**Background**

Our university workshop wants to build a mobile disinfection robot: a battery-powered driving base that carries spraying equipment through corridors and classrooms, so that cleaning staff can stay out of the mist. Schools and small clinics would use it. It is a cheap product, built ten at a time each year. We have no welder and no money for injection moulds or casting dies, and students assemble it with hand tools.

**Goals**

- Carry 5 litres of water-based disinfectant and spray for at least 8 minutes on one filling.
- Mist surfaces on both sides, from 0.5 to 1.0 m above the floor and at least 1 m out.
- Drive at 1 m/s under a handheld remote control, or follow a line on the floor, and notice obstacles ahead.
- Work for two hours on a charge.
- Let the spraying equipment come off without opening the electronics, so that the base can carry other equipment later.

**Constraints**

- At most 0.8 m wide, 1.1 m long and 1.3 m high, to suit doors and lifts and to let the operator see over it.
- At most 50 kg empty, since two people lift it into a van.
- Indoor floors, often wet, with ramps of 5 degrees and door sills of 10 mm. It must climb these ramps and stay parked on them.
- An emergency stop between 0.8 and 1.1 m above the floor. Pressing it, or losing power, must bring the robot to rest from full speed within 0.5 m, on ramps too.
- A push of 80 N at its top may rock it but must not topple it.
- The electronics must survive the robot's own mist.
- The control software already runs on an Arduino Mega 2560 and a Raspberry Pi 4, which the robot must house.

**Design reasoning**

**What the floor asks of the wheels**

I start with mass, because drive, brakes and stability hang on it. My first budget is 38 kg dry. Counting piece by piece gives about 44 kg, so I size everything for 49 kg with a full tank.

On a 5 degree ramp, accelerating at 0.5 m/s², the robot needs 49 × (9.81 × sin 5° + 0.5) = 66 N. Rolling resistance at 3% adds 14 N. On a wheel of 82.5 mm radius, shared by two, that is 3.3 N m each. A 6.5 inch scooter hub motor gives 4 N m rated and 8 N m peak, and 116 rpm makes 1 m/s. It brings its own bearings, tyre and Hall sensors, so there is no reducer or chain to align.

Four such wheels would grip better. They would add 4.7 kg net of the castors, taking the robot to about 49 kg of the 50 allowed, and they would scrub in every turn. I use two driven wheels in front, steered by their speed difference, and two 75 mm swivel castors behind. The centre of mass then lies an estimated 144 mm behind the drive axle, and the driven wheels carry three quarters of the weight.

**A frame from one saw**

A welded tube frame would be lighter, but we have no welder. I choose slotted aluminium profile, 40 x 40 in 6063, 13.4 m of it in 35 bars. Ten robots a year need only a saw, a drill and an M8 tap.

The main joint is a flanged screw in the core of one bar, with its head inside the slot of the bar across it. A key through a 9 mm hole tightens it to 8 N m, or about 5 kN (8 / (0.2 × 0.008)). The assembler starts the screws first and slides the cross bar over their heads. Where no key can reach, a die-cast bracket does the job.

The deck is 610 x 810 mm, with its top at 363 mm. Eight posts of 180 mm tie it to a lower frame. One pair of posts stands directly over the hub axles' seats, and the front uprights stand over those posts, so the load goes straight down.

Each hub axle lies with its flat in a milled 6061 seat, keyed into the lower rail's slot. A four-screw clamp holds it from below. The tyre's middle is 69 mm outboard of the rail's axis, so a doubled wheel load of 360 N twists the joint with 25 N m.

**Getting mist to both sides**

A single central mast is the simplest carrier. However, it would set the nozzles about 0.25 m further from the walls, and an 80 N push at its top would put some 64 N m into one foot. I use two arches on four uprights, 490 mm apart across and 440 mm along, joined by side rails. A forward push is then shared by four feet, a sideways one by at least two, and each foot has two gussets.

Bending the arches would need a bender. Instead each is three short bars between bought pivot joints. With the bolts slack an arch sways and can be set by hand. At 15 N m a bolt pulls about 9.4 kN, and two friction faces at 10 mm mean radius and a friction of 0.15 hold 28 N m. An 80 N push across the 128 mm rise asks for about 10 N m.

Nine 0.3 mm nozzles sit in push-in tees from 456 mm up to about 1.12 m. At 6 bar I expect them to pass 0.5 L/min together, so 5 litres last ten minutes. The diaphragm pump delivers 1.5 L/min. Seen from the front, it is tied to the right rear upright, which has no nozzle: the left side gets five, the right four.

Tank, filter, valve, flow meter and check valve stay in the base, ahead of one self-closing coupling. One keyed plug carries the module's wiring. To remove the module, you part these two and unbolt the feet.

**Stopping without power**

Cutting the motor supply is not enough. Coasting from 1 m/s against 14 N takes ½ × 49 × 1² / 14 = 1.75 m. So relays that need power to stay open join the motor phases through resistors whenever supply or button drops out. At 0.55 N m/A and 12.1 rad/s a motor makes 6.7 V. Across 0.65 ohm that drives 10 A and gives about 5.7 N m per wheel. The robot should stop in about 0.3 m on the level.

This brake fades with speed and cannot hold. For parking, the castors have pedal brakes, set far enough back for a shoe to reach them after a forward move.

**The nose**

Nothing rolls ahead of the drive axle. About 60 N forward at the arch top, or 80 N at the stop button, lifts the castors. A front castor would cure that, but on a frame without suspension it could unload the driven wheels at every sill. I put two feet of 30 mm polyethylene rod under the lower front rail, 24 mm above the floor and 211 mm ahead of the drive axle. At the foot of a 5 degree ramp the floor rises 207 × tan 5° = 18 mm beneath them, which leaves 6 mm. They touch at 7 degrees, while the centre of mass stands 25 degrees behind the wheels' contact with the floor, so the robot falls back once the push ends. Between them a folded 3 mm skid, as high above the floor, houses the camera and holds the line sensor 30 mm above the floor, within its 4 to 40 mm range.

**Keeping mist out**

The boards sit low in a folded 2 mm aluminium box with silicone in its corners. The lid squeezes a foam gasket from 6 to 4 mm. Its 18 screws tighten on standoffs that pass through the lid, so the acrylic takes no preload. The box is bolted flat to the floor plate, which is cut open beneath it to shed heat.

Split cable entries have openings of 112 x 24 mm, large enough for the plugs. The motor cables, 6.5 mm thick, leave through the 9 mm bore of the axles. A shield of our own plugs onto the Mega and carries the sensor and driver sockets.

Cover and side panels are 3 mm black acrylic, laser-cut, with the cover's two corners bent hot. At ten a year neither needs a mould. The drip tray is vacuum-formed over a simple tool, and the sensor mounts are printed.

**Building and servicing it**

Slot nuts go in while the bar ends are open. Deck, posts and lower frame come first, then floor, skid, nose feet, wheels and castors. The box, filled but without its lid, the battery and the tank are lowered in from above. Uprights follow, then the arches, which are built flat. Pump, tubes and stop button come next, and panels, tyre guards and cover last. The box lid, filler and battery stay within reach through the open deck. Two people lift the robot by the deck's front and middle rails.

**Check against the brief**

The model that follows still lacks the holding brakes, and the brush or soft lip under each tyre guard, asked for below. Both hold up its release.

- Size: met, at 704 of 800 mm wide over the tyre guards, 912 of 1,100 mm long with the brake pedals trailing, and about 1,160 of 1,300 mm high over the tubes.
- Mass: about 44 kg dry by count, which leaves over 5 kg for the holding brakes; to be weighed.
- Liquid: 5 litres, met; 265 × 165 × 125 mm inside makes 5.4 litres with rounded edges, of which the strainer leaves about 0.2. Ten minutes of spray, 1 m of reach and even cover over the height, above all on the right between the nozzles at 456 and 910 mm: to be tested.
- Speed and ramp: 1 m/s, and 3.3 of 4 N m, by calculation; grip on a wet ramp is to be tested.
- Sills: the skid and the nose feet, 24 mm up, clear their 10 mm. The driven wheels need 363 N × 39 mm / 2 = 7.1 of 8 N m peak and, from a standstill, a friction of about 0.54 at the sill's edge, so this is to be tested, above all when wet.
- Two hours: 281 Wh at an estimated 90 W gives three hours without the holding brakes. To stay open, these may draw at most 281 / 2 − 90 = 50 W together; to be tested.
- Stop button: met, at 900 mm, between 800 and 1,100.
- Stopping: 0.3 m on the level, to be tested. On a ramp this is missed: with the power gone, the robot creeps down at about 0.2 m/s until someone sets the castor brakes. The hub motors need spring-applied brakes that only power holds open, each good for more than 49 × 9.81 × sin 5° × 0.0825 / 2 = 1.7 N m. They add weight, which the sums for ramp and sill must still take in, and how strong they may be before a stop downhill lifts the castors has to be worked out.
- Parking on a ramp: nose down, the castors need a friction of about 0.45, so this is to be tested on a wet floor. With the driven wheels held as well, tan 5° = 0.09 is enough.
- 80 N push: met by calculation, even if it is held; to be tested with the tank empty. Sideways, with the castors turned inward, it takes 432 × 0.263 / 1.15 = 99 N to lift one side. Forward is less simple. With the skid alone, pushing the rear arch forward until it touched at 11 degrees would put in 80 N × 0.22 m = 18 J, and lifting the robot would take up only 432 N × 0.028 m = 12 J. There about 83 N would be enough to take it over, so the remaining swing could do it. Until the nose feet touch, 80 N × 0.127 m = 10 J goes in and 432 N × 0.017 m = 7 J is taken up, which leaves 3 J. On the feet it takes 432 × 0.338 / 1.196 = 122 N to go over. Against 80 N, 432 × 0.338 − 80 × 1.196 = 50 N m still holds the robot back and fades to nothing over 0.26 rad, so going over would need another 50 × 0.26 / 2 = 6.5 J.
- Mist sealing, remote control over the computer's WLAN, line following, and obstacle sensing by three distance sensors in the cover: to be tested.
- Removable equipment and the two given boards: met, as coupling, plug and feet all part outside the closed box, and both boards have their places in it.
- Cost: not costed.

Open wheel arches alone would leave the tyres bare, so a hand or shoe could be drawn in. Each tyre has a guard of folded 1.5 mm aluminium, with a flap before and behind it that ends 24 mm above the floor. Two screws hold it, through the side panel and two spacers, to the post over the axle. The hubs leave (800 − 692) / 2 = 54 mm a side, of which the guard takes 6. It keeps a shoe out, but fingers flat on the floor still fit under it. A brush or soft lip must close that gap before release.

Two more weak spots stay open. The frame has no suspension, so how far an uneven floor unloads a driven wheel has to be worked out. The stop button is wired through the module's plug, so the base will not drive without a module that closes that circuit; other equipment must bring a stop button of its own.

design.py (build123d, millimetres) builds the pieces and their assembly, and ends with product, the parts list, where each made piece names the folder of its shop programs. Its other words: bodies: what moves as one, the first standing still; joins: how the copies of a body hold; joints: a tree, each at 0 in the pose drawn; loops: pins that close a linkage; rolls: how it runs on the floor; cables: drawn only; order: each copy with the way it comes from, and how far; show: about six seconds of the product at work; along: threaded on before the wire is fixed; carries: the load of its use; yearly: how many are made in a year; spec: the ratings, loads, sizes and flows of such a product; drives: what moves each axis; tools: tool points with their payload. Part 1 of 3:

FILE: design.py
"""Disinfection robot: a two-wheeled driving base of slotted profile that carries a module of two spray arches."""

import math

from build123d import *


# Slotted profile 40 x 40 light, bought anodised: slot 10, chamber 20, core 6.8 for M8
PROFILE, PROFILE_WALL, PROFILE_R = 40, 1.8, 3
SLOT, SLOT_LEAD, LIP, LIP_END, CHAMBER, CORE, CORE_BORE, WEB_STEP = 10, 0.8, 4, 8, 20, 13, 6.8, 1.3
HALF = PROFILE / 2
M8, M8_CLEAR, M4_CLEAR, M3_CLEAR = 8, 9, 4.5, 3.4
END_THREAD, KEY_HOLE, SINK_D, CAP = 22, 9, 15, 3
SHEET, BEND_R, PLATE_R, ACRYLIC, WASHER, BUSH_12, BUSH_16 = 2, 2, 5, 3, 1.6, 12.2, 16.2

# Deck: three rails side by side along each edge; the middle one carries posts and uprights
DECK_TOP, RAIL_X, FRONT_Y, RAIL_LENGTH, INNER_LENGTH = 363, 245, -400, 730, 420
DECK_Z, DECK_UNDER = DECK_TOP - HALF, DECK_TOP - PROFILE
INNER_X, OUTER_X, SIDE_X = RAIL_X - PROFILE, RAIL_X + PROFILE, RAIL_X + PROFILE + HALF
REAR_Y, MID_Y = FRONT_Y + RAIL_LENGTH, FRONT_Y + INNER_LENGTH + HALF
POST_LENGTH, POST_YS = 180, (-330, -220, MID_Y, REAR_Y - HALF)
LOW_TOP = DECK_UNDER - POST_LENGTH  # lower frame
LOW_Z, FLOOR_TOP, LOW_MID_Y = LOW_TOP - HALF, LOW_TOP - PROFILE, -10
FLOOR_UNDER = FLOOR_TOP - SHEET

# Spray module
ARCH_YS, UPRIGHT_LENGTH, SIDE_RAIL_Z = (-220, 220), 605, DECK_TOP + 500
SLANT_LENGTH, TOP_LENGTH = 120, 140
PIVOT_REACH, PIVOT_BASE, CHEEK = 35, 12, 6
SHOULDER_Z, CROWN_X = DECK_TOP + UPRIGHT_LENGTH + PIVOT_REACH, TOP_LENGTH / 2 + PIVOT_REACH
CROWN_Z = SHOULDER_Z + math.sqrt((SLANT_LENGTH + 2 * PIVOT_REACH) ** 2 - (RAIL_X - CROWN_X) ** 2)
BRACKET_WIDTH, GUSSET_LEG, GUSSET_WALL, GUSSET_HOLES, BRACKET_LEG, BRACKET_WALL, BRACKET_HOLE = 38, 77, 6, (28, 62), 38, 5, 23
TUBE, TEE_D, TEE_HALF, TEE_STOP, TEE_BRANCH, TEE_OUT, TIE_AT = 6.35, 15, 20, 6, 15, 24.85, 11
TIE_WIDTH, TIE_THICK, LOW_TIE_Z = 4, 1.2, 447
PUMP_D, PUMP_FOOT, PUMP_Z, PUMP_PORT, PUMP_PORT_OUT, PUMP_TIES = 60, 33, 412, 138, 38, (37, 91)
PUMP_HEAD, PUMP_SEAMS, PUMP_SCREWS, PUMP_FEET, PUMP_NUT = (104, 144), (114, 126), 38, (47, 100), 6
SLEEVE_D, SLEEVE_R, SLEEVE_ANGLE, PUMP_MOUTH = 9, 42, 70, PUMP_PORT_OUT + PUMP_NUT
PUMP_X = RAIL_X - HALF - PUMP_FOOT

# Emergency stop, at hand height behind the left rear upright, in a hole of 22.3 to IEC 60947-5-1
STOP_X, STOP_Z, STOP_HOLE, STOP_PLATE, STOP_THICK, STOP_BOLTS, STOP_BARREL = -205, 900, 22.3, (82, 46), 3, 26, (30, 40)

# Cover, side panels and distance sensors
SKIRT_Z, COVER_TOP, PANEL_TOP, COVER_Y, COVER_R, COVER_EAR = 100, 348, 356, -480, 40, 36
PANEL_REAR, PANEL_GAP, PANEL_R, WHEEL_ARCH_R = 324, 0.5, 10, 98
PANEL_BOLTS, SPACER_Z, SPACER_D, SPACER_EDGE = (POST_YS[0], -55, 220), 240, 20, 0.5
SENSOR_XS, SENSOR_Z, SENSOR_HOLES, WINDOW, WINDOW_DROP = (-127, 0, 127), 228, 20, (14, 8), 11
SENSOR_BOARD, MOUNT_THICK, HOOD, HOOD_WALL, HOOD_DEPTH, PCB = (27, 24), 2, (34, 32), 2, 22, 1.6

# Drive wheels
WHEEL_D, WHEEL_WIDTH, WHEEL_X, WHEEL_Y, RIM_R = 165, 50, 314, POST_YS[1], 58
GUARD_SHEET, GUARD_X, GUARD_Y, GUARD_LOW, GUARD_ROOF, GUARD_LIP, GUARD_TOP, GUARD_TONGUE = 1.5, 352, 97, 24, 176, 190, 246, 30
GUARD_BOLTS = [(WHEEL_Y, z) for z in (202, 232)]
AXLE_Z, AXLE_D, AXLE_FLAT, AXLE_BORE = WHEEL_D / 2, 16, 6, 9
SEAT_WIDTH, SEAT_LENGTH, SEAT_HEIGHT, SEAT_BOLT, SEAT_SINK, TONGUE = 48, 100, 19, 38, 9, (9.8, 1.2)
CLAMP_LENGTH, CLAMP_THICK, CLAMP_GAP, CLAMP_BOLTS, EDGE_BREAK = 58, 20, 2, (24, 34), 0.4
AXLE_END, AXLE_CHANNEL, GROOVE_AXIS = WHEEL_X - RAIL_X + SEAT_WIDTH / 2, AXLE_D + 0.2, AXLE_Z - FLOOR_TOP + SEAT_HEIGHT + CLAMP_GAP

# Castors, set so far back that their trailing pedals stand 39 clear of the plates, open to a shoe from above
CASTOR_X, CASTOR_Y, CASTOR_D, CASTOR_TRAIL, CASTOR_HOLES, CASTOR_TOP = 192, 355, 75, 24, 48, 2.5
CORNER_PLATE, CORNER_REAR, CORNER_THICK, CORNER_BOLT = (135, 113), 38, 8, (100, 60)
CASTOR_HEIGHT = FLOOR_TOP - CORNER_THICK

# Floor and what stands on it
GROMMET_HOLE, GROMMET_BORE, CLINCH_HOLE, STANDOFF_HOLE, STANDOFF, STUD_HOLE = 32, 25, 5.4, 4.2, 12, 4
FLOOR_BOLTS = [(s * x, y) for s in (-1, 1) for x, y in ((RAIL_X, -375), (RAIL_X, -110), (RAIL_X, 170), (100, FRONT_Y - HALF), (100, LOW_MID_Y), (80, REAR_Y + HALF))]
MOTOR_WAY, SENSOR_WAY, FLOOR_WINDOW, FLOOR_WINDOW_Y = (198, -130), (-180, -330), (160, 130), 180
CLIP_BORE, CLIP_BAND, CLIP_REACH, LEFT_CLIP = 7.2, 2, 16, -175
CLIP_RISE = CLIP_BORE / 2 + CLIP_BAND
TANK, TANK_Y, TANK_R, TANK_WALL, NECK_D, NECK, PORT_X = (270, 170, 130), -255, 15, 2.5, 60, 20, 14
FILLER_AT, FILLER_D = (-45, -42), 38
TRAY, TRAY_WALL, TRAY_DRAFT = (278, 178, 18), 1.6, 5
DIMPLE_X, DIMPLE_R, DIMPLE_DEPTH, DIMPLE_HOLE = 50, 14, 6, 25.5
TANK_Z = FLOOR_TOP + TRAY_WALL
CAP_TOP = TANK_Z + TANK[2] + NECK + 4
STRAP_X, STRAP_WIDTH, STRAP_SPAN = 85, 25, 196
LINE_X, LINE_D, LINE_HALF, FILTER_Y, VALVE_Y, METER_Y, VALVE_HOLES = 168, 26, 30, -320, -245, -170, ((-7, -10), (7, 10))
LINE_Z, VALVE_THREAD, CHECK_D, CHECK_Y = FLOOR_TOP + LINE_D / 2, 10, 15, -90
BATTERY, BATTERY_AT, HAT_WIDTH, HAT_FOOT, HAT_TAB = (190, 70, 62), (-50, -92), 30, 20, (54, 24)
PAD, PAD_SIZE, PAD_FITTED, BATTERY_GLAND = 3, (50, 18), 2, 10
HAT_INSIDE, HAT_HEIGHT = BATTERY[1] + 2 * PAD_FITTED, BATTERY[2] + 2 * PAD_FITTED
HAT_XS = [BATTERY_AT[0] + s * (BATTERY[0] / 2 + PAD_FITTED - BEND_R - HAT_WIDTH / 2) for s in (-1, 1)]
HAT_HOLE = HAT_INSIDE / 2 + SHEET + HAT_FOOT - 8
COUPLING_AT, COUPLING_PLATE, COUPLING_BOLTS = (203, 232), (85, 52), 26

# Skid under the nose, which houses camera and line sensor and clears a sill of 20
SKID_SHEET, SKID_WIDTH, SKID_Z, SKID_ANGLE, SKID_FRONT, SKID_TOE, SKID_WEB, SKID_REAR = 3, 110, 24, 55, -436, -350, -300, -272
SKID_BOLTS, SKID_STUDS = [(s * 35, FRONT_Y - HALF) for s in (-1, 1)], [(s * 30, -283) for s in (-1, 1)]
NOSE_D, NOSE_R, NOSE_GRIP, NOSE_BOLTS = 30, 4, 8, [(s * 200, FRONT_Y - HALF) for s in (-1, 1)]  # feet on either side of the skid, which touch before it
CAMERA_Z, CAMERA_HOLES, CAMERA_WINDOW, LINE_BAR_Y, LINE_BAR_HOLES, LINE_WINDOW, WINDOW_R = 64, 34, (56, 58), -326, 90, (76, 14), 2

# Electronics box, sealed against the mist
BOX, BOX_Y, BOX_FLANGE, CORNER_GAP, CORNER_RELIEF, CORNER_NOTCH, BEAD = (340, 230, 90), 210, 20, 0.3, 6, 3, 9
BOX_FRONT, BOX_REAR, BOX_TOP, BOARD_Z = BOX_Y - BOX[1] / 2, BOX_Y + BOX[1] / 2, FLOOR_TOP + BOX[2], FLOOR_TOP + STANDOFF
BOX_WALLS = [(turn, BOX[k % 2] / 2, BOX[1 - k % 2] / 2) for k, turn in enumerate(range(0, 360, 90))]  # its turn about Z, how far out it stands, half its length
BOX_BOLTS = [(-99, 130), (99, 130), (-55, 268), (100, 303)]
GASKET, GASKET_WIDTH, LID_STANDOFF, LID_HOLE, LID_REACH, LID_OVER = 6, 7, 9, 5.2, 14, 22
LID_X, LID_Y, LID_TOP = BOX[0] / 2 + LID_REACH, BOX[1] / 2 + LID_REACH, BOX_TOP - SHEET + LID_STANDOFF
LID_SPANS = (5, 4)  # between the screws of a long and of a short side
LID_SCREWS = [(s * LID_X * (2 * k / LID_SPANS[0] - 1), s * LID_Y) for s in (-1, 1) for k in range(LID_SPANS[0])] + [(s * LID_X, s * LID_Y * (1 - 2 * k / LID_SPANS[1])) for s in (-1, 1) for k in range(LID_SPANS[1])]
ENTRY, ENTRY_HOLE, ENTRY_BOLTS, ENTRY_X, ENTRY_PITCH, TWIN_PITCH, WAY_Z = (147, 38, 20), (112, 24), 133, 88, 21, 2.5, 158
ENTRIES = {  # piece: its place on the front wall, and the lead in each of its inserts with its diameter; the float switch has two such wires
    "Left entry": (-ENTRY_X, {"left motor": 6.5, "line": 3, "camera": 3.5, "distance": 3, "battery": 6.5}),
    "Right entry": (ENTRY_X, {"level": 1.3, "flow": 3, "valve": 3, "blank": 0, "right motor": 6.5}),
}
WAYS = {lead: x + (k - 2) * ENTRY_PITCH for x, leads in ENTRIES.values() for k, lead in enumerate(leads)}
ENTRY_SCREWS = [x + s * ENTRY_BOLTS / 2 for x, _ in ENTRIES.values() for s in (-1, 1)]
SWITCH_X, CHARGE_X, MODULE_Y, SOCKET_Z = 70, 120, 160, 165
CONTACTOR_AT, CONTACTOR, CONTACTOR_HOLES, CONTACTOR_FOOT, CONTACTOR_POSTS = (10, 298), (36, 48), 52, 3, 18
CONTACTOR_STUDS = [(CONTACTOR_AT[0] + s * CONTACTOR_HOLES / 2, CONTACTOR_AT[1]) for s in (-1, 1)]
INTERFACE, INTERFACE_AT, TALL_STANDOFF, MEGA_AT, POWER, BOARD_R = (120, 80), (100, 245), 25, (-54, -26.5), (180, 80), 3
MEGA_HEADERS, HEADER_PITCH = [(36.83, 2.54), (59.69, 2.54), (82.55, 2.54), (32.77, 50.8), (54.61, 50.8), (77.47, 50.8)], 2.54  # Arduino Mega 2560 shield pattern: the middles of six rows of eight
corners = lambda a, b: [(x * a / 2, y * b / 2) for x in (-1, 1) for y in (-1, 1)]
BOARDS = {  # piece: its places in the box (x, y, turn), its holes, their thread
    "Wheel driver": ([(WAYS[f"{side} motor"], 160, 0) for side in ("left", "right")], corners(38, 56), 3),
    "Power board": ([(0, 150, 0)], corners(POWER[0] - 10, POWER[1] - 10) + corners(60, POWER[1] - 10), 3),
    "Microcontroller": ([(INTERFACE_AT[0] + MEGA_AT[0], INTERFACE_AT[1] + MEGA_AT[1], 0)], [(14, 2.5), (15.2, 50.8), (96.5, 2.5), (90.2, 50.8)], 2.5),  # Arduino Mega 2560 holes; only the cap head of M2.5 goes in beside its headers
    "Computer": ([(-163, 218, 0)], [(3.5, 3.5), (61.5, 3.5), (3.5, 52.5), (61.5, 52.5)], 2.5),  # Raspberry Pi holes, 58 x 49
    "Converter 12V": ([(-62, 297, 0)], [(-26, -16), (26, 16)], 3),
    "Converter 5V": ([(-130, 297, 0)], [(-26, -16), (26, 16)], 3),
    "Interface board": ([(*INTERFACE_AT, 0)], corners(INTERFACE[0] - 10, INTERFACE[1] - 10), 3),  # a shield: it is plugged onto the microcontroller, last
}
INTERFACE_SOCKETS = {"supply": (-42, -33), "valve": (-28, -33), "line": (0, -33), "link": (26, -33), "left driver": (16, 9), "right driver": (30, -9),
                     "module": (-38, 33), "contactor": (-21, 33), "flow": (-8, 33), "level": (4, 33), "distance": (24, 33)}
POWER_SOCKETS = {"battery": (-34, 20), "main switch": (-10, 20), "contactor": (14, 20), "left driver": (30, 8), "right driver": (41, 8), "charge": (14, 33),
                 "5 V": (-44, -6), "12 V": (-32, -6), "link": (38, -24), "left brake": (-68, -31), "right brake": (68, -31)}

X, Y, Z = Vector(1, 0, 0), Vector(0, 1, 0), Vector(0, 0, 1)
UP, DOWN, CUT = (Align.CENTER, Align.CENTER, Align.MIN), (Align.CENTER, Align.CENTER, Align.MAX), Mode.SUBTRACT


# ---------------------------------------------------------------- features that many pieces share

def at(origin, z=Z, x=None):
    """The place at origin whose z (and x) axes point as given."""
    z = Vector(z)
    return Plane(Vector(origin), x_dir=x or (Y if abs(z.X) > 0.01 else X), z_dir=z).location


def block(xs, ys, zs, mode=Mode.ADD):
    with Locations((xs[0], ys[0], zs[0])):
        Box(xs[1] - xs[0], ys[1] - ys[0], zs[1] - zs[0], align=Align.MIN, mode=mode)


def peg(d, start, way, length, mode=Mode.ADD):
    with Locations(at(start, way)):
        Cylinder(d / 2, length, align=UP, mode=mode)


def turned(*profile, mode=Mode.ADD):
    """Revolves corners (r, z) about Z."""
    with BuildSketch(Plane.XZ) as section:
        with BuildLine():
            Polyline(*profile, close=True)
        make_face()
    revolve(section.sketch, Axis.Z, mode=mode)


def hexagon(flats, low, high, mode=Mode.ADD):
    with BuildSketch(Plane.XY.offset(low)) as section:
        RegularPolygon(flats / 2, 6, major_radius=False)
    extrude(section.sketch, high - low, mode=mode)


def bent(plane, *middle, sheet=SHEET, radius=BEND_R):
    """The section of a sheet that is bent along this middle line."""
    with BuildSketch(plane) as section:
        with BuildLine():
            FilletPolyline(*middle, radius=radius + sheet / 2)
        trace(line_width=sheet)
    return section.sketch


def band(*rounds):
    """The section of a tie or strap drawn tight round circles (x, y, r), given anticlockwise."""
    with BuildSketch() as section:
        for grow, mode in ((TIE_THICK, Mode.ADD), (0, CUT)):
            turn = [math.atan2(b[1] - a[1], b[0] - a[0]) - math.acos((a[2] - b[2]) / math.dist(a[:2], b[:2])) for a, b in zip(rounds, rounds[1:] + rounds[:1])]
            on = lambda c, t: (c[0] + (c[2] + grow) * math.cos(t), c[1] + (c[2] + grow) * math.sin(t))
            with BuildLine():
                for k, c in enumerate(rounds):
                    ThreePointArc(on(c, turn[k - 1]), on(c, turn[k - 1] + (turn[k] - turn[k - 1]) % math.tau / 2), on(c, turn[k]))
                    Line(on(c, turn[k]), on(rounds[(k + 1) % len(rounds)], turn[k]))
            make_face(mode=mode)
    return section.sketch


# ---------------------------------------------------------------- made: profiles, along X, key holes along Z

def quarters(points):
    return [[((u, v), (-v, u), (-u, -v), (v, -u))[k] + tuple(r) for u, v, *r in points] for k in range(4)]


SLOT_SIDE = [(SLOT / 2 + SLOT_LEAD, HALF), (SLOT / 2, HALF - SLOT_LEAD), (SLOT / 2, HALF - LIP), (LIP_END, HALF - LIP), (LIP_END, HALF - PROFILE_WALL),
             (CHAMBER / 2, HALF - PROFILE_WALL), (CHAMBER / 2, CHAMBER / 2 + WEB_STEP), (CORE / 2 - WEB_STEP, CORE / 2)]
PROFILE_OUTLINE = sum(quarters([(HALF, HALF, PROFILE_R), *SLOT_SIDE, *[(-u, v) for u, v in SLOT_SIDE[::-1]]]), [])
VOID_IN, VOID_OUT = CHAMBER / 2 + PROFILE_WALL, HALF - PROFILE_WALL
PROFILE_VOIDS = quarters([(VOID_IN, VOID_IN), (VOID_OUT, VOID_IN), (VOID_OUT, VOID_OUT, PROFILE_R - PROFILE_WALL), (VOID_IN, VOID_OUT)])
BARS = {  # piece: length, tapped ends, key holes from its start
    "Deck rail": (RAIL_LENGTH, 2, []),
    "Inner rail": (INNER_LENGTH, 2, []),
    "Front rail": (2 * SIDE_X, 2, sorted(SIDE_X + s * x for s in (-1, 1) for x in (INNER_X, RAIL_X, OUTER_X))),
    "Middle rail": (2 * INNER_X + PROFILE, 0, [HALF, HALF + 2 * INNER_X]),
    "Rear tie": (2 * PROFILE - 2 * CAP, 0, [HALF - CAP, HALF - CAP + PROFILE]),
    "Post": (POST_LENGTH, 1, []),
    "Lower rail": (RAIL_LENGTH, 2, [y - FRONT_Y for y in POST_YS]),
    "Lower front rail": (2 * SIDE_X, 2, [SIDE_X - RAIL_X, SIDE_X + RAIL_X]),
    "Lower middle rail": (2 * RAIL_X - PROFILE, 0, []),
    "Lower rear rail": (2 * RAIL_X + PROFILE - 2 * CAP, 0, [HALF - CAP, HALF - CAP + 2 * RAIL_X]),
    "Upright": (UPRIGHT_LENGTH, 1, []),
    "Side rail": (ARCH_YS[1] - ARCH_YS[0] - PROFILE, 0, []),
    "Slant bar": (SLANT_LENGTH, 2, []),
    "Top bar": (TOP_LENGTH, 2, []),
}


def tapped_ends(piece):
    """Mouth, inward way along X and depth of each M8 thread in a bar's core."""
    length, ends, _ = BARS[piece]
    return [(0, 1, END_THREAD), (length, -1, END_THREAD)][:ends]


def make_bar(piece):
    length, _, keys = BARS[piece]
    with BuildPart() as bar:
        with BuildSketch(Plane.YZ) as section:
            RectangleRounded(PROFILE, PROFILE, PROFILE_R)
            with PolarLocations(0, 4):
                Polygon(*[(-u, v) for u, v in SLOT_SIDE], *SLOT_SIDE[::-1], align=None, mode=CUT)
            with GridLocations(VOID_IN + VOID_OUT, VOID_IN + VOID_OUT, 2, 2):
                Rectangle(VOID_OUT - VOID_IN, VOID_OUT - VOID_IN, mode=CUT)
            fillet([v for v in section.vertices() if abs(abs(v.X) + abs(v.Y) - 2 * VOID_OUT) < 0.01 and abs(abs(v.X) - abs(v.Y)) < 0.01], PROFILE_R - PROFILE_WALL)
            Circle(CORE_BORE / 2, mode=CUT)
        extrude(amount=length)
        for mouth, way, depth in tapped_ends(piece):
            peg(M8, (mouth, 0, 0), X * way, depth, CUT)
        if keys:
            with Locations(*[(x, 0) for x in keys]):
                Hole(KEY_HOLE / 2)
    return bar.part


def make_deck_rail(): return make_bar("Deck rail")
def make_inner_rail(): return make_bar("Inner rail")
def make_front_rail(): return make_bar("Front rail")
def make_middle_rail(): return make_bar("Middle rail")
def make_rear_tie(): return make_bar("Rear tie")
def make_post(): return make_bar("Post")
def make_lower_rail(): return make_bar("Lower rail")
def make_lower_front_rail(): return make_bar("Lower front rail")
def make_lower_middle_rail(): return make_bar("Lower middle rail")
def make_lower_rear_rail(): return make_bar("Lower rear rail")
def make_upright(): return make_bar("Upright")
def make_side_rail(): return make_bar("Side rail")
def make_slant_bar(): return make_bar("Slant bar")
def make_top_bar(): return make_bar("Top bar")


# ---------------------------------------------------------------- made: skin

def make_front_cover():
    """Black acrylic, bent hot at both corners; its ears are screwed to the ends of the two front rails."""
    end = FRONT_Y - PANEL_GAP
    with BuildPart() as cover:
        with BuildSketch(Plane.XY.offset(SKIRT_Z)):
            with BuildLine():
                x, y = SIDE_X + ACRYLIC / 2, COVER_Y - ACRYLIC / 2
                FilletPolyline((-x, end), (-x, y), (x, y), (x, end), radius=COVER_R + ACRYLIC / 2)
            trace(line_width=ACRYLIC)
        extrude(amount=PANEL_TOP - SKIRT_Z)
        block((-2 * SIDE_X, 2 * SIDE_X), (2 * COVER_Y, end - COVER_EAR), (COVER_TOP, DECK_TOP), CUT)
        with BuildSketch(Plane.YZ):
            with Locations((FRONT_Y - HALF, DECK_Z), (FRONT_Y - HALF, LOW_Z)):
                Circle(M8_CLEAR / 2)
        extrude(amount=2 * SIDE_X, both=True, mode=CUT)
        with BuildSketch(Plane.XZ.offset(-COVER_Y)):
            with Locations(*[(x, SENSOR_Z) for x in SENSOR_XS]):
                with GridLocations(SENSOR_HOLES, 0, 2, 1):
                    Circle(M3_CLEAR / 2)
                with Locations((0, -WINDOW_DROP)):
                    RectangleRounded(*WINDOW, 2)
        extrude(amount=ACRYLIC, mode=CUT)
    return cover.part


def make_side_panel():
    """Black acrylic with an open wheel arch, which the tyre guard covers; X is the robot's y, Y its z."""
    with BuildPart() as panel:
        with BuildSketch() as outline:
            with Locations((FRONT_Y, SKIRT_Z)):
                Rectangle(PANEL_REAR - FRONT_Y, PANEL_TOP - SKIRT_Z, align=Align.MIN)
            with Locations((WHEEL_Y, AXLE_Z)):
                Circle(WHEEL_ARCH_R, mode=CUT)
            fillet(outline.vertices().filter_by_position(Axis.X, FRONT_Y + 1, PANEL_REAR), PANEL_R)
            with Locations(*[(y, DECK_Z) for y in PANEL_BOLTS], (POST_YS[0], SPACER_Z), *GUARD_BOLTS):
                Circle(M8_CLEAR / 2, mode=CUT)
        extrude(amount=ACRYLIC)
    return panel.part


def make_tyre_guard():
    """Folded over a tyre, outside the side panel; its two flaps reach in below the panel. Its origin lies on the floor, in the robot's middle and under the drive axle."""
    mid, face, reach = GUARD_SHEET / 2, SIDE_X + ACRYLIC, WHEEL_X - WHEEL_WIDTH / 2 - 2
    inner, outer, half = face + mid, GUARD_X - mid, (GUARD_ROOF - 4 - GUARD_LOW) / 2
    with BuildPart() as guard:
        extrude(bent(Plane.XZ, (inner, GUARD_TOP), (inner, GUARD_ROOF), (outer, GUARD_ROOF), (outer, GUARD_LOW), sheet=GUARD_SHEET), GUARD_Y - 4, both=True)
        extrude(bent(Plane.XY.offset(GUARD_LOW + half), (reach, -GUARD_Y), (outer, -GUARD_Y), (outer, GUARD_Y), (reach, GUARD_Y), sheet=GUARD_SHEET), half, both=True)
        block((reach - 1, face + 2), (-GUARD_Y - 2, GUARD_Y + 2), (SKIRT_Z - 3, GUARD_ROOF - 2), CUT)
        for s in (-1, 1):
            block((face - 1, face + 5), sorted((s * GUARD_TONGUE, s * GUARD_Y)), (GUARD_LIP, GUARD_TOP + 1), CUT)
        for _, z in GUARD_BOLTS:
            peg(M8_CLEAR, (SIDE_X, 0, z), X, 10, CUT)
    return guard.part


def make_panel_spacer():
    """Between a side panel and a post"""
    with BuildPart() as spacer:
        Cylinder(SPACER_D / 2, PROFILE, align=UP)
        chamfer(spacer.edges().filter_by(GeomType.CIRCLE), SPACER_EDGE)
        Hole(M8_CLEAR / 2)
    return spacer.part


def make_sensor_mount():
    """Printed seat that holds a distance sensor square behind its window, under a hood that sheds the mist; Y points down"""
    middle, (width, height) = WINDOW_DROP / 2 + 2, HOOD
    with BuildPart() as mount:
        with BuildSketch():
            with Locations((0, middle)):
                RectangleRounded(width + 2 * HOOD_WALL, height + 2 * HOOD_WALL, HOOD_WALL)
            with Locations((0, WINDOW_DROP)):
                RectangleRounded(*WINDOW, 2, mode=CUT)
            with GridLocations(SENSOR_HOLES, 0, 2, 1):
                Circle(M3_CLEAR / 2, mode=CUT)
        extrude(amount=HOOD_DEPTH)
        with Locations((0, middle + HOOD_WALL, MOUNT_THICK + PCB)):
            Box(width, height + 2 * HOOD_WALL, HOOD_DEPTH, align=UP, mode=CUT)
        with Locations((0, middle, MOUNT_THICK)):
            Box(*[size + 0.6 for size in SENSOR_BOARD], PCB, align=UP, mode=CUT)
    return mount.part


def make_stop_plate():
    """Carries the stop button on an upright; its origin is the button's axis"""
    reach = RAIL_X + STOP_X
    with BuildPart() as plate:
        with BuildSketch():
            with Locations((STOP_PLATE[0] / 2 - reach - HALF, 0)):
                RectangleRounded(*STOP_PLATE, PLATE_R)
            Circle(STOP_HOLE / 2, mode=CUT)
            with Locations((-reach, 0)), GridLocations(0, STOP_BOLTS, 1, 2):
                Circle(M8_CLEAR / 2, mode=CUT)
        extrude(amount=STOP_THICK)
    return plate.part


# ---------------------------------------------------------------- made: running gear and inside

def make_axle_seat():
    """Keyed into the lower rail's slot; its channel takes the flat of the 16 mm hub axle. Z points down from the rail."""
    with BuildPart() as seat:
        Box(SEAT_WIDTH, SEAT_LENGTH, SEAT_HEIGHT, align=UP)
        Box(TONGUE[0], SEAT_LENGTH, TONGUE[1], align=DOWN)
        with Locations((0, 0, FLOOR_TOP - AXLE_Z - AXLE_FLAT)):
            Box(SEAT_WIDTH, AXLE_CHANNEL, SEAT_HEIGHT, align=UP, mode=CUT)
        with Locations((0, 0, SEAT_HEIGHT)):
            with GridLocations(0, 2 * SEAT_BOLT, 1, 2):
                CounterBoreHole(M8_CLEAR / 2, SINK_D / 2, SEAT_SINK)
            with GridLocations(*CLAMP_BOLTS, 2, 2):
                Hole(M8 / 2)
    return seat.part


def make_axle_clamp():
    """Four screws, at 8 N m, draw its round groove onto the axle; 2 mm of air stay to the seat, and 12.5 mm of metal under the groove."""
    with BuildPart() as clamp:
        Box(SEAT_WIDTH, CLAMP_LENGTH, CLAMP_THICK, align=DOWN)
        with Locations((0, 0, GROOVE_AXIS)):
            Cylinder(AXLE_D / 2, SEAT_WIDTH, rotation=(0, 90, 0), mode=CUT)
        with GridLocations(*CLAMP_BOLTS, 2, 2):
            Hole(M8_CLEAR / 2)
    return clamp.part


CORNER_BOLTS = [(0, 0), (-CORNER_BOLT[0], 0), (0, -CORNER_BOLT[1])]
CORNER_CASTOR = [(CASTOR_X - RAIL_X + x, CASTOR_Y - REAR_Y - HALF + y) for x, y in corners(CASTOR_HOLES, CASTOR_HOLES)]


def make_castor_plate():
    """Braces a rear corner of the lower frame, and is tapped M6 through for a castor plate of 48 x 48 holes; the left one is turned over."""
    with BuildPart() as plate:
        with BuildSketch():
            with Locations((HALF, CORNER_REAR)):
                RectangleRounded(*CORNER_PLATE, PLATE_R, align=Align.MAX)
            with Locations(*CORNER_BOLTS):
                Circle(M8_CLEAR / 2, mode=CUT)
            with Locations(*CORNER_CASTOR):
                Circle(3, mode=CUT)
        extrude(amount=CORNER_THICK)
    return plate.part


FLOOR_WAYS = [(-MOTOR_WAY[0], MOTOR_WAY[1]), MOTOR_WAY, SENSOR_WAY]
HAT_BOLTS = [(x, BATTERY_AT[1] + s * HAT_HOLE) for x in HAT_XS for s in (-1, 1)]
VALVE_SCREWS = [(LINE_X + x, VALVE_Y + y) for x, y in VALVE_HOLES]
TIED_UNITS = {"Line filter": (FILTER_Y, LINE_D, "Line tie"), "Flow meter": (METER_Y, LINE_D, "Line tie"), "Check valve": (CHECK_Y, CHECK_D, "Valve tie")}


def make_floor_plate():
    """Closes the lower frame from below; notched for axle seats and castor plates, slotted for straps and ties, and open under the box, which sheds its heat there."""
    edge, rear = RAIL_X + HALF, REAR_Y + HALF + CORNER_REAR
    with BuildPart() as floor:
        with BuildSketch() as outline:
            with Locations((0, (FRONT_Y + REAR_Y) / 2)):
                Rectangle(2 * edge, RAIL_LENGTH + 2 * PROFILE)
            with Locations((-RAIL_X, WHEEL_Y), (RAIL_X, WHEEL_Y)):
                Rectangle(SEAT_WIDTH + 4, SEAT_LENGTH + 4, mode=CUT)
            with Locations((-edge, rear), (edge, rear)):
                Rectangle(*[2 * size + 4 for size in CORNER_PLATE], mode=CUT)
            with Locations((0, FLOOR_WINDOW_Y)):
                Rectangle(*FLOOR_WINDOW, mode=CUT)
            fillet(outline.vertices(), 4)
            for d, holes in ((M8_CLEAR, FLOOR_BOLTS + SKID_BOLTS + NOSE_BOLTS), (GROMMET_HOLE, FLOOR_WAYS), (CLINCH_HOLE, BOX_BOLTS + HAT_BOLTS), (M4_CLEAR, VALVE_SCREWS), (STUD_HOLE, SKID_STUDS),
                             (DIMPLE_HOLE, [(-DIMPLE_X, TANK_Y), (DIMPLE_X, TANK_Y)])):
                with Locations(*holes):
                    Circle(d / 2, mode=CUT)
            with Locations((0, TANK_Y)), GridLocations(2 * STRAP_X, STRAP_SPAN + 4, 2, 2):
                SlotOverall(STRAP_WIDTH + 6, 4, mode=CUT)
            for y, d, _ in TIED_UNITS.values():
                with Locations((LINE_X, y)), GridLocations(d + 3, 0, 2, 1):
                    SlotOverall(TIE_WIDTH + 5, 3, rotation=90, mode=CUT)
        extrude(amount=SHEET)
    return floor.part


def board_holes(*pieces):
    """Each standoff's place on the floor of the box, and its thread."""
    return [((Pos(x, y) * Rot(Z=turn) * Pos(*hole)).position, thread) for spots, holes, thread in map(BOARDS.get, pieces) for x, y, turn in spots for hole in holes]


def box_wall(reach, span):
    """One side of the box: bottom, wall at +X, and a flange that runs on round the corner at +Y."""
    height, mid = BOX[2], SHEET / 2
    with BuildPart() as wall:
        extrude(bent(Plane.XZ, (0, mid), (reach - mid, mid), (reach - mid, height - mid), (reach + BOX_FLANGE, height - mid)), span - SHEET - CORNER_GAP, both=True)
        with GridLocations(0, 2 * span, 1, 2):
            Box(2 * reach, 2 * (BEND_R + SHEET), CORNER_RELIEF, align=UP, mode=CUT)
        block((reach + CORNER_NOTCH, reach + BOX_FLANGE), (0, span + BOX_FLANGE), (height - SHEET, height))
    return wall.part


BOX_HOLES = [(STANDOFF_HOLE, [(p.X, p.Y) for p, _ in board_holes(*BOARDS)]), (M4_CLEAR, BOX_BOLTS), (STUD_HOLE, CONTACTOR_STUDS)]


def make_electronics_box():
    """Folded tray with a flange all round for the gasket, bolted flat to the floor, which takes its heat; its origin lies under the middle of its bottom."""
    (length, width, height), walls = BOX, [Rot(Z=turn) * box_wall(reach, span) for turn, reach, span in BOX_WALLS]
    with BuildPart() as box:
        add(walls)
        with BuildSketch(Plane.XZ.offset(width / 2)):
            with Locations((0, WAY_Z - FLOOR_TOP)), GridLocations(2 * ENTRY_X, 0, 2, 1):
                RectangleRounded(*ENTRY_HOLE, WINDOW_R)
            with Locations(*[(x, WAY_Z - FLOOR_TOP) for x in ENTRY_SCREWS]):
                Circle(CLINCH_HOLE / 2)
        extrude(amount=-SHEET, mode=CUT)
        for x in (SWITCH_X, CHARGE_X):
            peg(BUSH_12, (x, width / 2, SOCKET_Z - FLOOR_TOP), -Y, SHEET, CUT)  # toggle switch, GX12 socket
        peg(BUSH_16, (length / 2, MODULE_Y - BOX_Y, SOCKET_Z - FLOOR_TOP), -X, SHEET, CUT)  # GX16 socket
        for d, spots in BOX_HOLES:
            with Locations(*[(x, y - BOX_Y) for x, y in spots]):
                Hole(d / 2, SHEET)
        with Locations(*[(x, y, height) for x, y in LID_SCREWS]):
            Hole(STANDOFF_HOLE / 2, SHEET)
    return box.part


def make_lid_gasket():
    """Soft self-adhesive closed-cell foam; the lid, screwed down level with its standoffs, squeezes it from 6 to 4."""
    with BuildPart() as gasket:
        with BuildSketch():
            for grow, mode in ((GASKET_WIDTH, Mode.ADD), (0, CUT)):
                RectangleRounded(*[size + 2 * (CORNER_NOTCH + grow) for size in BOX[:2]], BEND_R + grow, mode=mode)
        extrude(amount=GASKET)
    return gasket.part


def make_box_lid():
    """Overhangs the flanges, and so roofs the cable entries, the main switch and the sockets.
    The standoffs pass through it and take the screws' preload; the gasket holds it up against their flanges."""
    with BuildPart() as lid:
        with BuildSketch():
            RectangleRounded(BOX[0] + 2 * LID_OVER, BOX[1] + 2 * LID_OVER, PLATE_R)
            with Locations(*LID_SCREWS):
                Circle(LID_HOLE / 2, mode=CUT)
        extrude(amount=ACRYLIC)
    return lid.part


SKID_TOP, SKID_LOW, SKID_BACK = FLOOR_UNDER - SKID_SHEET / 2, SKID_Z + SKID_SHEET / 2, SKID_WEB + SKID_SHEET / 2
on_slope = lambda z: (SKID_TOE - (z - SKID_LOW) / math.tan(math.radians(SKID_ANGLE)), z)
SKID_LINE = [(SKID_FRONT, SKID_TOP), on_slope(SKID_TOP), (SKID_TOE, SKID_LOW), (SKID_BACK, SKID_LOW), (SKID_BACK, SKID_TOP), (SKID_REAR, SKID_TOP)]


def make_sensor_skid():
    """A trough bolted to the lower front rail. The camera looks through its slope, the line sensor through its sole, 6 above what the sole slides over."""
    with BuildPart() as skid:
        extrude(bent(Plane.YZ, *SKID_LINE, sheet=SKID_SHEET, radius=SKID_SHEET), SKID_WIDTH / 2, both=True)
        with BuildSketch(Plane(Pos(0, *on_slope(CAMERA_Z)) * Rot(X=-SKID_ANGLE))):
            RectangleRounded(*CAMERA_WINDOW, WINDOW_R)
        extrude(amount=SKID_SHEET, both=True, mode=CUT)
        with BuildSketch(Plane.XY.offset(SKID_Z)), Locations((0, LINE_BAR_Y)):
            RectangleRounded(*LINE_WINDOW, WINDOW_R)
            with GridLocations(LINE_BAR_HOLES, 0, 2, 1):
                Circle(STANDOFF_HOLE / 2)
        extrude(amount=SKID_SHEET, mode=CUT)
        for d, spots in ((M8_CLEAR, SKID_BOLTS), (M4_CLEAR, SKID_STUDS)):
            for spot in spots:
                peg(d, (*spot, FLOOR_UNDER), -Z, SKID_SHEET, CUT)
        for x, z in corners(CAMERA_HOLES, CAMERA_HOLES):
            peg(STANDOFF_HOLE, (x, SKID_WEB, CAMERA_Z + z), Y, SKID_SHEET, CUT)
    return skid.part


def make_nose_foot():
    """Sawn from rod and bored for its screw; a robot that is pushed forward comes down on it. Z points down from the floor plate."""
    height = FLOOR_UNDER - SKID_Z
    with BuildPart() as foot:
        Cylinder(NOSE_D / 2, height, align=UP)
        fillet(foot.edges().filter_by(GeomType.CIRCLE).group_by(Axis.Z)[-1], NOSE_R)
        with Locations((0, 0, height)):
            CounterBoreHole(M8_CLEAR / 2, SINK_D / 2, height - NOSE_GRIP)
    return foot.part


def make_battery_clamp():
    """A hat over one end of the battery, with a tab that stops it endwise."""
    x, mid = HAT_INSIDE / 2 + SHEET / 2, SHEET / 2
    tip, top = x + mid + HAT_FOOT, HAT_HEIGHT + mid
    with BuildPart() as clamp:
        extrude(bent(Plane.XZ, (-tip, mid), (-x, mid), (-x, top), (x, top), (x, mid), (tip, mid)), HAT_WIDTH / 2, both=True)
        y = HAT_WIDTH / 2 + BEND_R + mid
        extrude(bent(Plane.YZ, (0, top), (y, top), (y, top + mid - HAT_TAB[1])), HAT_TAB[0] / 2, both=True)
        with GridLocations(2 * HAT_HOLE, 0, 2, 1):
            Hole(M4_CLEAR / 2, SHEET)
    return clamp.part


def make_battery_pad():
    """Foam, squeezed from 3 to 2, that keeps floor and clamps off the pack's case."""
    with BuildPart() as pad:
        with BuildSketch():
            RectangleRounded(*PAD_SIZE, 2)
        extrude(amount=PAD)
    return pad.part


def make_coupling_plate():
    """Carries the module's liquid coupling on a post; its origin is the coupling's axis."""
    reach = RAIL_X - COUPLING_AT[0]
    with BuildPart() as plate:
        with BuildSketch():
            with Locations((reach + HALF - COUPLING_PLATE[0] / 2, 0)):
                RectangleRounded(*COUPLING_PLATE, PLATE_R)
            Circle(BUSH_16 / 2, mode=CUT)
            with Locations((reach, 0)), GridLocations(0, COUPLING_BOLTS, 1, 2):
                Circle(M8_CLEAR / 2, mode=CUT)
        extrude(amount=SHEET)
    return plate.part


def tray_body(grow, depth):
    """The room in the drip tray, grown by its wall and carried up to depth; two dimples drop into holes of the floor."""
    with BuildPart() as body:
        with BuildSketch(Plane.XY.offset(TRAY_WALL - grow)):
            RectangleRounded(TRAY[0] + 2 * grow, TRAY[1] + 2 * grow, TANK_R + grow)
        extrude(amount=depth + grow, taper=-TRAY_DRAFT)
        fillet(body.edges().group_by(Axis.Z)[0], 4 + grow)
        with Locations((0, 0, TRAY_WALL + DIMPLE_R - DIMPLE_DEPTH)), GridLocations(2 * DIMPLE_X, 0, 2, 1):
            Sphere(DIMPLE_R + grow, arc_size2=0, align=None)
    return body.part


def make_drip_tray():
    outside, room = tray_body(TRAY_WALL, TRAY[2]), tray_body(0, TRAY[2] + 1)
    with BuildPart() as tray:
        add(outside)
        add(room, mode=CUT)
    return tray.part


def bare_board(size, piece):
    with BuildPart() as board:
        with BuildSketch():
            RectangleRounded(*size, BOARD_R)
            with Locations(*BOARDS[piece][1]):
                Circle(1.6, mode=CUT)
        extrude(amount=PCB)
    return board.part


def make_interface_board(): return bare_board(INTERFACE, "Interface board")
def make_power_board(): return bare_board(POWER, "Power board")


# ---------------------------------------------------------------- bought: fasteners and frame fittings

def make_screw(head, d, length):
    """A cap (ISO 4762), button (ISO 7380), pan (ISO 7045) or hexagon flange (DIN 6921) screw."""
    across, high, key = {"cap": {2.5: (4.5, 2.5, 2), 4: (7, 4, 3), 6: (10, 6, 5), 8: (13, 8, 6)}, "button": {3: (5.7, 1.65, 2), 4: (7.6, 2.2, 2.5), 8: (14, 4.4, 5)},
                         "pan": {3: (5.6, 2.4, 2)}, "flange": {8: (17, 8.1, 13)}}[head][d]
    r, lead = across / 2, 0.075 * d
    shank = [(0, -length), (d / 2 - lead, -length), (d / 2, lead - length), (d / 2, 0), (r, 0)]
    with BuildPart() as screw:
        if head == "flange":
            turned(*shank, (r, 1.2), (key / 2 - 1, 3), (0, 3))
            hexagon(key, 1.2, high)
        else:
            crown = {"cap": [(r, 0.9 * high), (0.9 * r, high)], "button": [(r, 0.15 * high), (0.8 * r, 0.62 * high), (0.47 * r, high)], "pan": [(r, 0.45 * high), (0.58 * r, high)]}[head]
            turned(*shank, *crown, (0, high))
            hexagon(key, 0.45 * high, high, CUT)
    return screw.part


def make_flanged_button(d, length):
    """A flanged button screw, ISO 7380-2; the flange of M8 slides in the chamber of slot 10."""
    button, (across, thick) = make_screw("button", d, length), {3: (6.9, 0.7), 8: (17.8, 1.5)}[d]
    with BuildPart() as screw:
        add(button)
        peg(across, (0, 0, 0), Z, thick)
    return screw.part


def make_nut(d, flats, high, collar=0):
    with BuildPart() as nut:
        hexagon(flats, 0, high)
        if collar:
            peg(0.92 * flats, (0, 0, high), Z, collar)
        Hole(d / 2)
    return nut.part


def make_ring(outside, bore, high):
    with BuildPart() as ring:
        Cylinder(outside / 2, high, align=UP)
        Hole(bore / 2)
    return ring.part


def make_clinch_nut():
    with BuildPart() as nut:
        turned((2, -0.9), (CLINCH_HOLE / 2, -0.9), (CLINCH_HOLE / 2, 0), (3.95, 0), (3.95, 2), (2, 2))
    return nut.part


def make_clinch_stud():
    with BuildPart() as stud:
        turned((0, 0), (STUD_HOLE / 2, 0), (STUD_HOLE / 2, 11.5), (STUD_HOLE / 2 - 0.5, 12), (0, 12))
    return stud.part


def make_slot_nut():
    """M8 nut for slot 10; its origin lies in the profile's face, X along the slot."""
    side = [(4.8, -1.5), (4.8, -LIP), (8, -LIP), (8, -7.5), (5.5, -10)]
    with BuildPart() as nut:
        with BuildSketch(Plane.YZ):
            Polygon(*[(-u, v) for u, v in side], *side[::-1], align=None)
        extrude(amount=10, both=True)
        Hole(M8 / 2)
    return nut.part


def cast_angle(leg, wall, holes, webs, ribs):
    """A die-cast angle, legs along X and Z, with slotted holes, lugs for the profile's slots and ribbed webs."""
    half, web = BRACKET_WIDTH / 2, 4
    with BuildPart() as angle:
        with BuildSketch(Plane.XZ):
            Polygon((0, 0), (leg, 0), (leg, wall), (wall, leg), (0, leg), align=None)
        extrude(amount=half, both=True)
        block((wall, leg), (web - half if len(webs) > 1 else -half, half - web), (wall, leg), CUT)
        block((leg - 5, leg - 1), (-4.8, 4.8), (-1.2, 0))
        block((-1.2, 0), (-4.8, 4.8), (leg - 5, leg - 1))
        for way, normal in ((X, Z), (Z, X)):
            with BuildSketch(*[Plane(way * (h - 0.07 * leg), x_dir=way, z_dir=normal) for h in holes]):
                SlotCenterToCenter(0.14 * leg, M8_CLEAR)
            extrude(amount=wall, mode=CUT)
        for side in webs:
            with BuildSketch(Plane.XZ.offset(-side * half)):
                with Locations(Rot(Z=45) * Pos(leg / 2, 0)), GridLocations(0, 1.25 * leg / ribs, 1, ribs):
                    Rectangle(leg, 0.7 * leg / ribs)
                Polygon((web, web), (leg - wall, web), (web, leg - wall), align=None, mode=Mode.INTERSECT)
            extrude(amount=1, both=True, mode=CUT)
    return angle.part


def make_foot_gusset(): return cast_angle(GUSSET_LEG, GUSSET_WALL, GUSSET_HOLES, (1,), 9)
def make_corner_bracket(): return cast_angle(BRACKET_LEG, BRACKET_WALL, (BRACKET_HOLE,), (-1, 1), 5)


def make_pivot_half():
    """Half a pivot joint for profile 40: an outer cheek at -Y, an inner one at +Y, and lugs that clock it in the slots."""
    with BuildPart() as half:
        with BuildSketch():
            RectangleRounded(PROFILE, PROFILE, 1.5)
        extrude(amount=PIVOT_BASE)
        for y in (-HALF, HALF - 2 * CHEEK):
            with BuildSketch(Plane.XZ.offset(-y)):
                with Locations((0, PIVOT_REACH)):
                    Rectangle(PROFILE, PIVOT_REACH - PIVOT_BASE, align=(Align.CENTER, Align.MAX))
                    Circle(HALF)
                    Circle(4.1, mode=CUT)
            extrude(amount=-CHEEK)
        with PolarLocations(HALF - LIP / 2 - 0.5, 4):
            Box(LIP - 1, SLOT - 0.2, 4, align=DOWN)
        peg(8.4, (0, 0, 0), Z, PIVOT_BASE, CUT)
    return half.part


def make_end_cap():
    """Its peg grips the core by two barbed rings, drawn as they lie crushed"""
    crest, root = CORE_BORE / 2 + 0.02, CORE_BORE / 2 - 0.5
    with BuildPart() as cap:
        with BuildSketch():
            RectangleRounded(PROFILE, PROFILE, PROFILE_R)
        extrude(amount=CAP)
        turned((0, 0), (0, -8), (root, -8), (crest, -7), (crest, -5), (root, -5), (crest, -4), (crest, -2), (root, -2), (root, 0))
    return cap.part


def make_grommet():
    """Push-in grommet, wide enough for the plugs of its leads; its tapered lip snaps through the sheet."""
    hole, bore = GROMMET_HOLE / 2, GROMMET_BORE / 2
    with BuildPart() as grommet:
        turned((bore, -2), (hole - 0.5, -2), (hole + 1, 0), (hole, 0), (hole, SHEET), (hole + 2, SHEET), (hole + 1.5, SHEET + 2), (bore, SHEET + 2))
    return grommet.part


def make_cable_entry(piece):
    """Split frame with a face gasket and five slit inserts that close round the leads, whose plugs pass the wall's opening; drawn as one piece"""
    middle, leads = ENTRIES[piece]
    with BuildPart() as entry:
        with BuildSketch():
            RectangleRounded(*ENTRY[:2], PLATE_R)
            with GridLocations(ENTRY_BOLTS, 0, 2, 1):
                Circle(M4_CLEAR / 2, mode=CUT)
        extrude(amount=ENTRY[2])
        for lead in filter(leads.get, leads):
            with Locations((WAYS[lead] - middle, 0)), GridLocations(TWIN_PITCH, 0, 2 if lead == "level" else 1, 1):
                Hole(leads[lead] / 2)
    return entry.part


def make_corner_seal():
    """Silicone run into a corner of the box and struck off level with its flanges; its origin lies in the corner's outer edge."""
    wall, gap, bend, height = box_wall(BOX_FLANGE, BOX_FLANGE), SHEET + CORNER_GAP, BEND_R + SHEET, BOX[2]
    with BuildPart() as seal:
        with BuildSketch(Plane.XY.offset(SHEET)):
            Polygon((-SHEET, -SHEET), (-BEAD, -SHEET), (-SHEET, -BEAD), align=None)
        extrude(amount=height - SHEET)
        block((-bend, 0), (-bend, 0), (0, height))
        block((-gap, CORNER_NOTCH), (-gap, BOX_FLANGE), (height - bend, height))
        with Locations((-BOX_FLANGE, -BOX_FLANGE)), PolarLocations(0, 2, angular_range=180):
            add(wall, mode=CUT)
    return seal.part


def make_cable_clip():
    """Rubber-lined P-clip, drawn closed and in one piece; its origin lies under the screw"""
    with BuildPart() as clip:
        block((-8, CLIP_REACH), (-8, 8), (0, CLIP_BAND))
        peg(2 * CLIP_RISE, (CLIP_REACH, -8, CLIP_RISE), Y, 16)
        peg(CLIP_BORE, (CLIP_REACH, -8, CLIP_RISE), Y, 16, CUT)
        Hole(4.2)
    return clip.part


PROFILE_CORNERS = [(u * (HALF - PROFILE_R), v * (HALF - PROFILE_R), PROFILE_R) for u, v in ((1, 1), (-1, 1), (-1, -1), (1, -1))]


def cable_tie(rounds, head):
    with BuildPart() as tie:
        extrude(band(*rounds), TIE_WIDTH / 2, both=True)
        with Locations(head):
            Box(6, 4, 6)
    return tie.part


def make_tee_tie(): return cable_tie([(TEE_OUT, 0, TEE_D / 2), *PROFILE_CORNERS], Pos(-HALF - 2.2, 10) * Rot(Z=90))
def make_tube_tie(): return cable_tie([(HALF + 4, 0, 5.5), *PROFILE_CORNERS], Pos(-HALF - 2.2, 10) * Rot(Z=90))
def make_pump_tie(): return cable_tie([(HALF + PUMP_FOOT, 0, PUMP_D / 2), *PROFILE_CORNERS[1:3]], Pos(HALF + PUMP_FOOT) * Rot(Z=40) * Pos(PUMP_D / 2 + 2.2) * Rot(Z=90))
def make_floor_tie(d): return cable_tie([(0, d / 2, d / 2), (-d / 2, 0.5 - SHEET, 0.5), (d / 2, 0.5 - SHEET, 0.5)], Pos(0, d + 2.2))


def make_tank_strap():
    """Webbing with a cam buckle, through two slots of the floor; Y is up from the floor."""
    x, top = TANK[1] / 2 - TANK_R, TRAY_WALL + TANK[2]
    side = [(STRAP_SPAN / 2, 0.5 - SHEET, 0.5), (STRAP_SPAN / 2 - 0.5, TRAY[2] + 4, 1), (x, top - TANK_R, TANK_R)]
    with BuildPart() as strap:
        extrude(band(*side, *[(-u, v, r) for u, v, r in side[::-1]]), STRAP_WIDTH / 2, both=True)
        block((-18, 18), (top + 0.5, top + 10), (-16, 16))
    return strap.part


# ---------------------------------------------------------------- bought: 6.5 inch hub motor, Z outward from the tyre's middle

STATOR_R, STACK, HUB_BEARINGS = 48, 26, (-26, 15)
SLOTS, COIL_END, OUTLET_D, OUTLET_Z = 27, 3.5, 7, -13.5
HALL, HALL_R, HALL_SLOT, HALL_BOARD, HALL_MARGIN = (1.5, 4, 8), 47, 4.2, (39, 47.8), 5
HALL_FIRST, HALL_PITCH = 3.5 * 360 / SLOTS, 3 * 360 / SLOTS  # every third slot: 120 electrical degrees apart under 30 magnets


def make_hub_axle():
    """Hollow; the cable's wires leave its bore for winding and Hall board between the inner bearing and the stator."""
    with BuildPart() as axle:
        r, inner, outer = AXLE_D / 2, *HUB_BEARINGS
        turned((0, -AXLE_END), (r - 1, -AXLE_END), (r, 1 - AXLE_END), (r, inner), (8.5, inner), (8.5, inner + 8), (10, inner + 8), (10, outer), (8.5, outer), (8.5, outer + 8), (0, outer + 8))
        block((-r, r), (AXLE_FLAT, r), (-AXLE_END, SEAT_WIDTH + 4 - AXLE_END), CUT)
        peg(AXLE_BORE, (0, 0, -AXLE_END), Z, AXLE_END - 12, CUT)
        peg(OUTLET_D, (0, 0, OUTLET_Z), Y, AXLE_D, CUT)
    return axle.part


def make_hub_stator():
    """27 teeth on a pressed carrier; three slots open wider for the Hall sensors."""
    with BuildPart() as stator:
        with BuildSketch():
            Circle(STATOR_R)
            Circle(STATOR_R - 2, mode=CUT)
            with PolarLocations(STATOR_R, SLOTS, 180 / SLOTS):
                Rectangle(6, 2, mode=CUT)
            with PolarLocations(STATOR_R, 3, HALL_FIRST, 3 * HALL_PITCH):
                Rectangle(6, HALL_SLOT, mode=CUT)
            with PolarLocations(39, SLOTS):
                Rectangle(15, 4)
            Circle(33)
            Circle(28, mode=CUT)
        extrude(amount=STACK / 2, both=True)
        turned((10, -8), (14, -8), (14, -1.5), (29, -1.5), (29, 1.5), (14, 1.5), (14, 8), (10, 8))
    return stator.part


def make_hub_coil():
    with BuildPart() as coil:
        with BuildSketch(Plane.YZ.offset(33.5)):
            RectangleRounded(7.6, STACK + 2 * COIL_END, 3)
            Rectangle(4, STACK, mode=CUT)
        extrude(amount=12)
    return coil.part


def make_hub_winding():
    """The 27 coils, joined by their connecting ring."""
    coil = make_hub_coil()
    with BuildPart() as winding:
        with PolarLocations(0, SLOTS):
            add(coil)
        turned((35, -STACK / 2 - 5), (38, -STACK / 2 - 5), (38, -STACK / 2 - 3), (35, -STACK / 2 - 3))
    return winding.part


def make_hall_board():
    """An arc on the coils' ends, whose three Hall sensors stand in the stator's slots and face the magnets; 90 counts a turn."""
    (inner, outer), seat = HALL_BOARD, -STACK / 2 - COIL_END
    with BuildPart() as board:
        with BuildSketch(Plane.XZ.rotated((0, 0, HALL_FIRST - HALL_MARGIN))), Locations((inner, seat - PCB)):
            Rectangle(outer - inner, PCB, align=Align.MIN)
        revolve(axis=Axis.Z, revolution_arc=2 * (HALL_PITCH + HALL_MARGIN))
        with Locations((0, 0, seat)), PolarLocations(HALL_R, 3, HALL_FIRST, 3 * HALL_PITCH):
            Box(*HALL, align=UP)
    return board.part


def make_hub_magnets():
    """30 magnets in a steel ring."""
    with BuildPart() as ring:
        with BuildSketch():
            Circle(54)
            Circle(51, mode=CUT)
            with PolarLocations(STATOR_R + 2.25, 30):
                Rectangle(3.5, 9.4)
        extrude(amount=STACK / 2, both=True)
    return ring.part


def make_hub_bearing_inner(): return make_ring(22.5, 17, 8)
def make_hub_bearing_outer(): return make_ring(35, 22.7, 8)


def make_hub_shell():
    """Cast shell with a domed, spoked face."""
    seat = HUB_BEARINGS[1]
    with BuildPart() as shell:
        turned((0, 32), (14, 32), (16, 31), (46, 28), (48, 29.5), (RIM_R - 2, 27.5), (RIM_R, 24), (RIM_R, -21), (54, -21), (54, 20), (21, 24), (21, seat), (17.5, seat), (17.5, seat + 8), (15, seat + 8), (15, 26), (0, 26))
        with BuildSketch(Plane.XY.offset(26.5)) as windows:
            Circle(43)
            Circle(19, mode=CUT)
            with PolarLocations(30, 6):
                Rectangle(40, 8, mode=CUT)
        extrude(amount=6, mode=CUT)
    return shell.part


def make_hub_cover():
    """Side cover with its six screws."""
    seat = HUB_BEARINGS[0]
    with BuildPart() as cover:
        turned((9, -28), (22, -28), (26, -25), (RIM_R, -24), (RIM_R, -21), (54, -21), (54, -19), (51, -19), (51, -21), (21, -22), (21, seat + 8), (17.5, seat + 8), (17.5, seat), (15, seat), (15, -26.5), (9, -26.5))
        with Locations((0, 0, -23)), PolarLocations(RIM_R - 4, 6):
            Cylinder(3.2, 3, align=DOWN)
    return cover.part

def make_tyre():
    """Solid tyre with a centre rib, four grooves and rows of sipes."""
    r, w = WHEEL_D / 2, WHEEL_WIDTH / 2
    with BuildPart() as tyre:
        with BuildSketch(Plane.XZ):
            with BuildLine():
                Line((RIM_R, 2 - w), (RIM_R, w - 2))
                ThreePointArc((r - 4, 19), (r, 0), (r - 4, -19))
                for s in (-1, 1):
                    ThreePointArc((r - 4, s * 19), (r - 14, s * (w - 0.5)), (RIM_R, s * (w - 2)))
            make_face()
            with Locations(*[(r - drop, s * z) for s in (-1, 1) for z, drop in ((4, 0), (12, 1.5))]):
                Rectangle(4.4, 1.6, mode=CUT)
        revolve(axis=Axis.Z)
        for s in (-1, 1):
            with BuildSketch(Plane.XZ.offset(-0.9)) as sipe:
                Polygon((r - 1.6, s * 6), (r + 1, s * 6), (r + 1, s * 22), (r - 7.5, s * 22), (r - 4, s * 15), align=None)
            cutter = extrude(amount=1.8, dir=-Y, mode=Mode.PRIVATE)
            with PolarLocations(0, 48, 1 + 3.75 * (s > 0)):
                add(cutter, mode=CUT)
    return tyre.part


# ---------------------------------------------------------------- bought: swivel castor, Z up from the floor

def make_castor_top():
    with BuildPart() as top:
        with BuildSketch(Plane.XY.offset(CASTOR_HEIGHT)):
            RectangleRounded(CASTOR_HOLES + 12, CASTOR_HOLES + 12, 6)
            with GridLocations(CASTOR_HOLES, CASTOR_HOLES, 2, 2):
                Circle(3.3, mode=CUT)
        extrude(amount=-CASTOR_TOP)
        turned((0, CASTOR_HEIGHT - 1), (22, CASTOR_HEIGHT - 1), (22, 89), (6, 89), (6, 84), (12, 84), (12, 81), (0, 81))
    return top.part


def make_castor_fork():
    """With the pedal of its parking brake, drawn released and as part of the fork"""
    with BuildPart() as fork:
        turned((6.1, 88.9), (22, 88.9), (22, 84.1), (6.1, 84.1))
        for side in (-16.5, 14):
            with BuildSketch(Plane.YZ.offset(side)):
                Polygon((-14, 85), (CASTOR_TRAIL - 8, CASTOR_D / 2 - 4), (CASTOR_TRAIL + 9, CASTOR_D / 2), (CASTOR_TRAIL + 4, 72), (14, 85), align=None)
                with Locations((CASTOR_TRAIL, CASTOR_D / 2)):
                    Circle(9.2)
            extrude(amount=2.5)
        with BuildSketch(Plane.YZ):
            Polygon((15, 85), (15, 82), (46, 77), (72, 82), (72, 84.5), (46, 79.5), align=None)
        extrude(amount=13, both=True)
        peg(8, (-20, CASTOR_TRAIL, CASTOR_D / 2), X, 40)
    return fork.part


def make_castor_wheel():
    r = CASTOR_D / 2
    with BuildPart() as wheel:
        turned((4.05, -13.8), (9, -13.8), (10, -5), (r - 12, -5), (r - 10, -12.5), (r, -12.5), (r, 12.5), (r - 10, 12.5), (r - 12, 5), (10, 5), (9, 13.8), (4.05, 13.8))
        fillet(wheel.edges().filter_by(GeomType.CIRCLE).group_by(SortBy.RADIUS)[-1], 6)
    return wheel.part


# ---------------------------------------------------------------- bought: liquid circuit, push-in sockets for 1/4 inch tube

def tube_socket(mouth, inward, depth=10):
    peg(TUBE + 0.05, mouth, inward, depth, CUT)
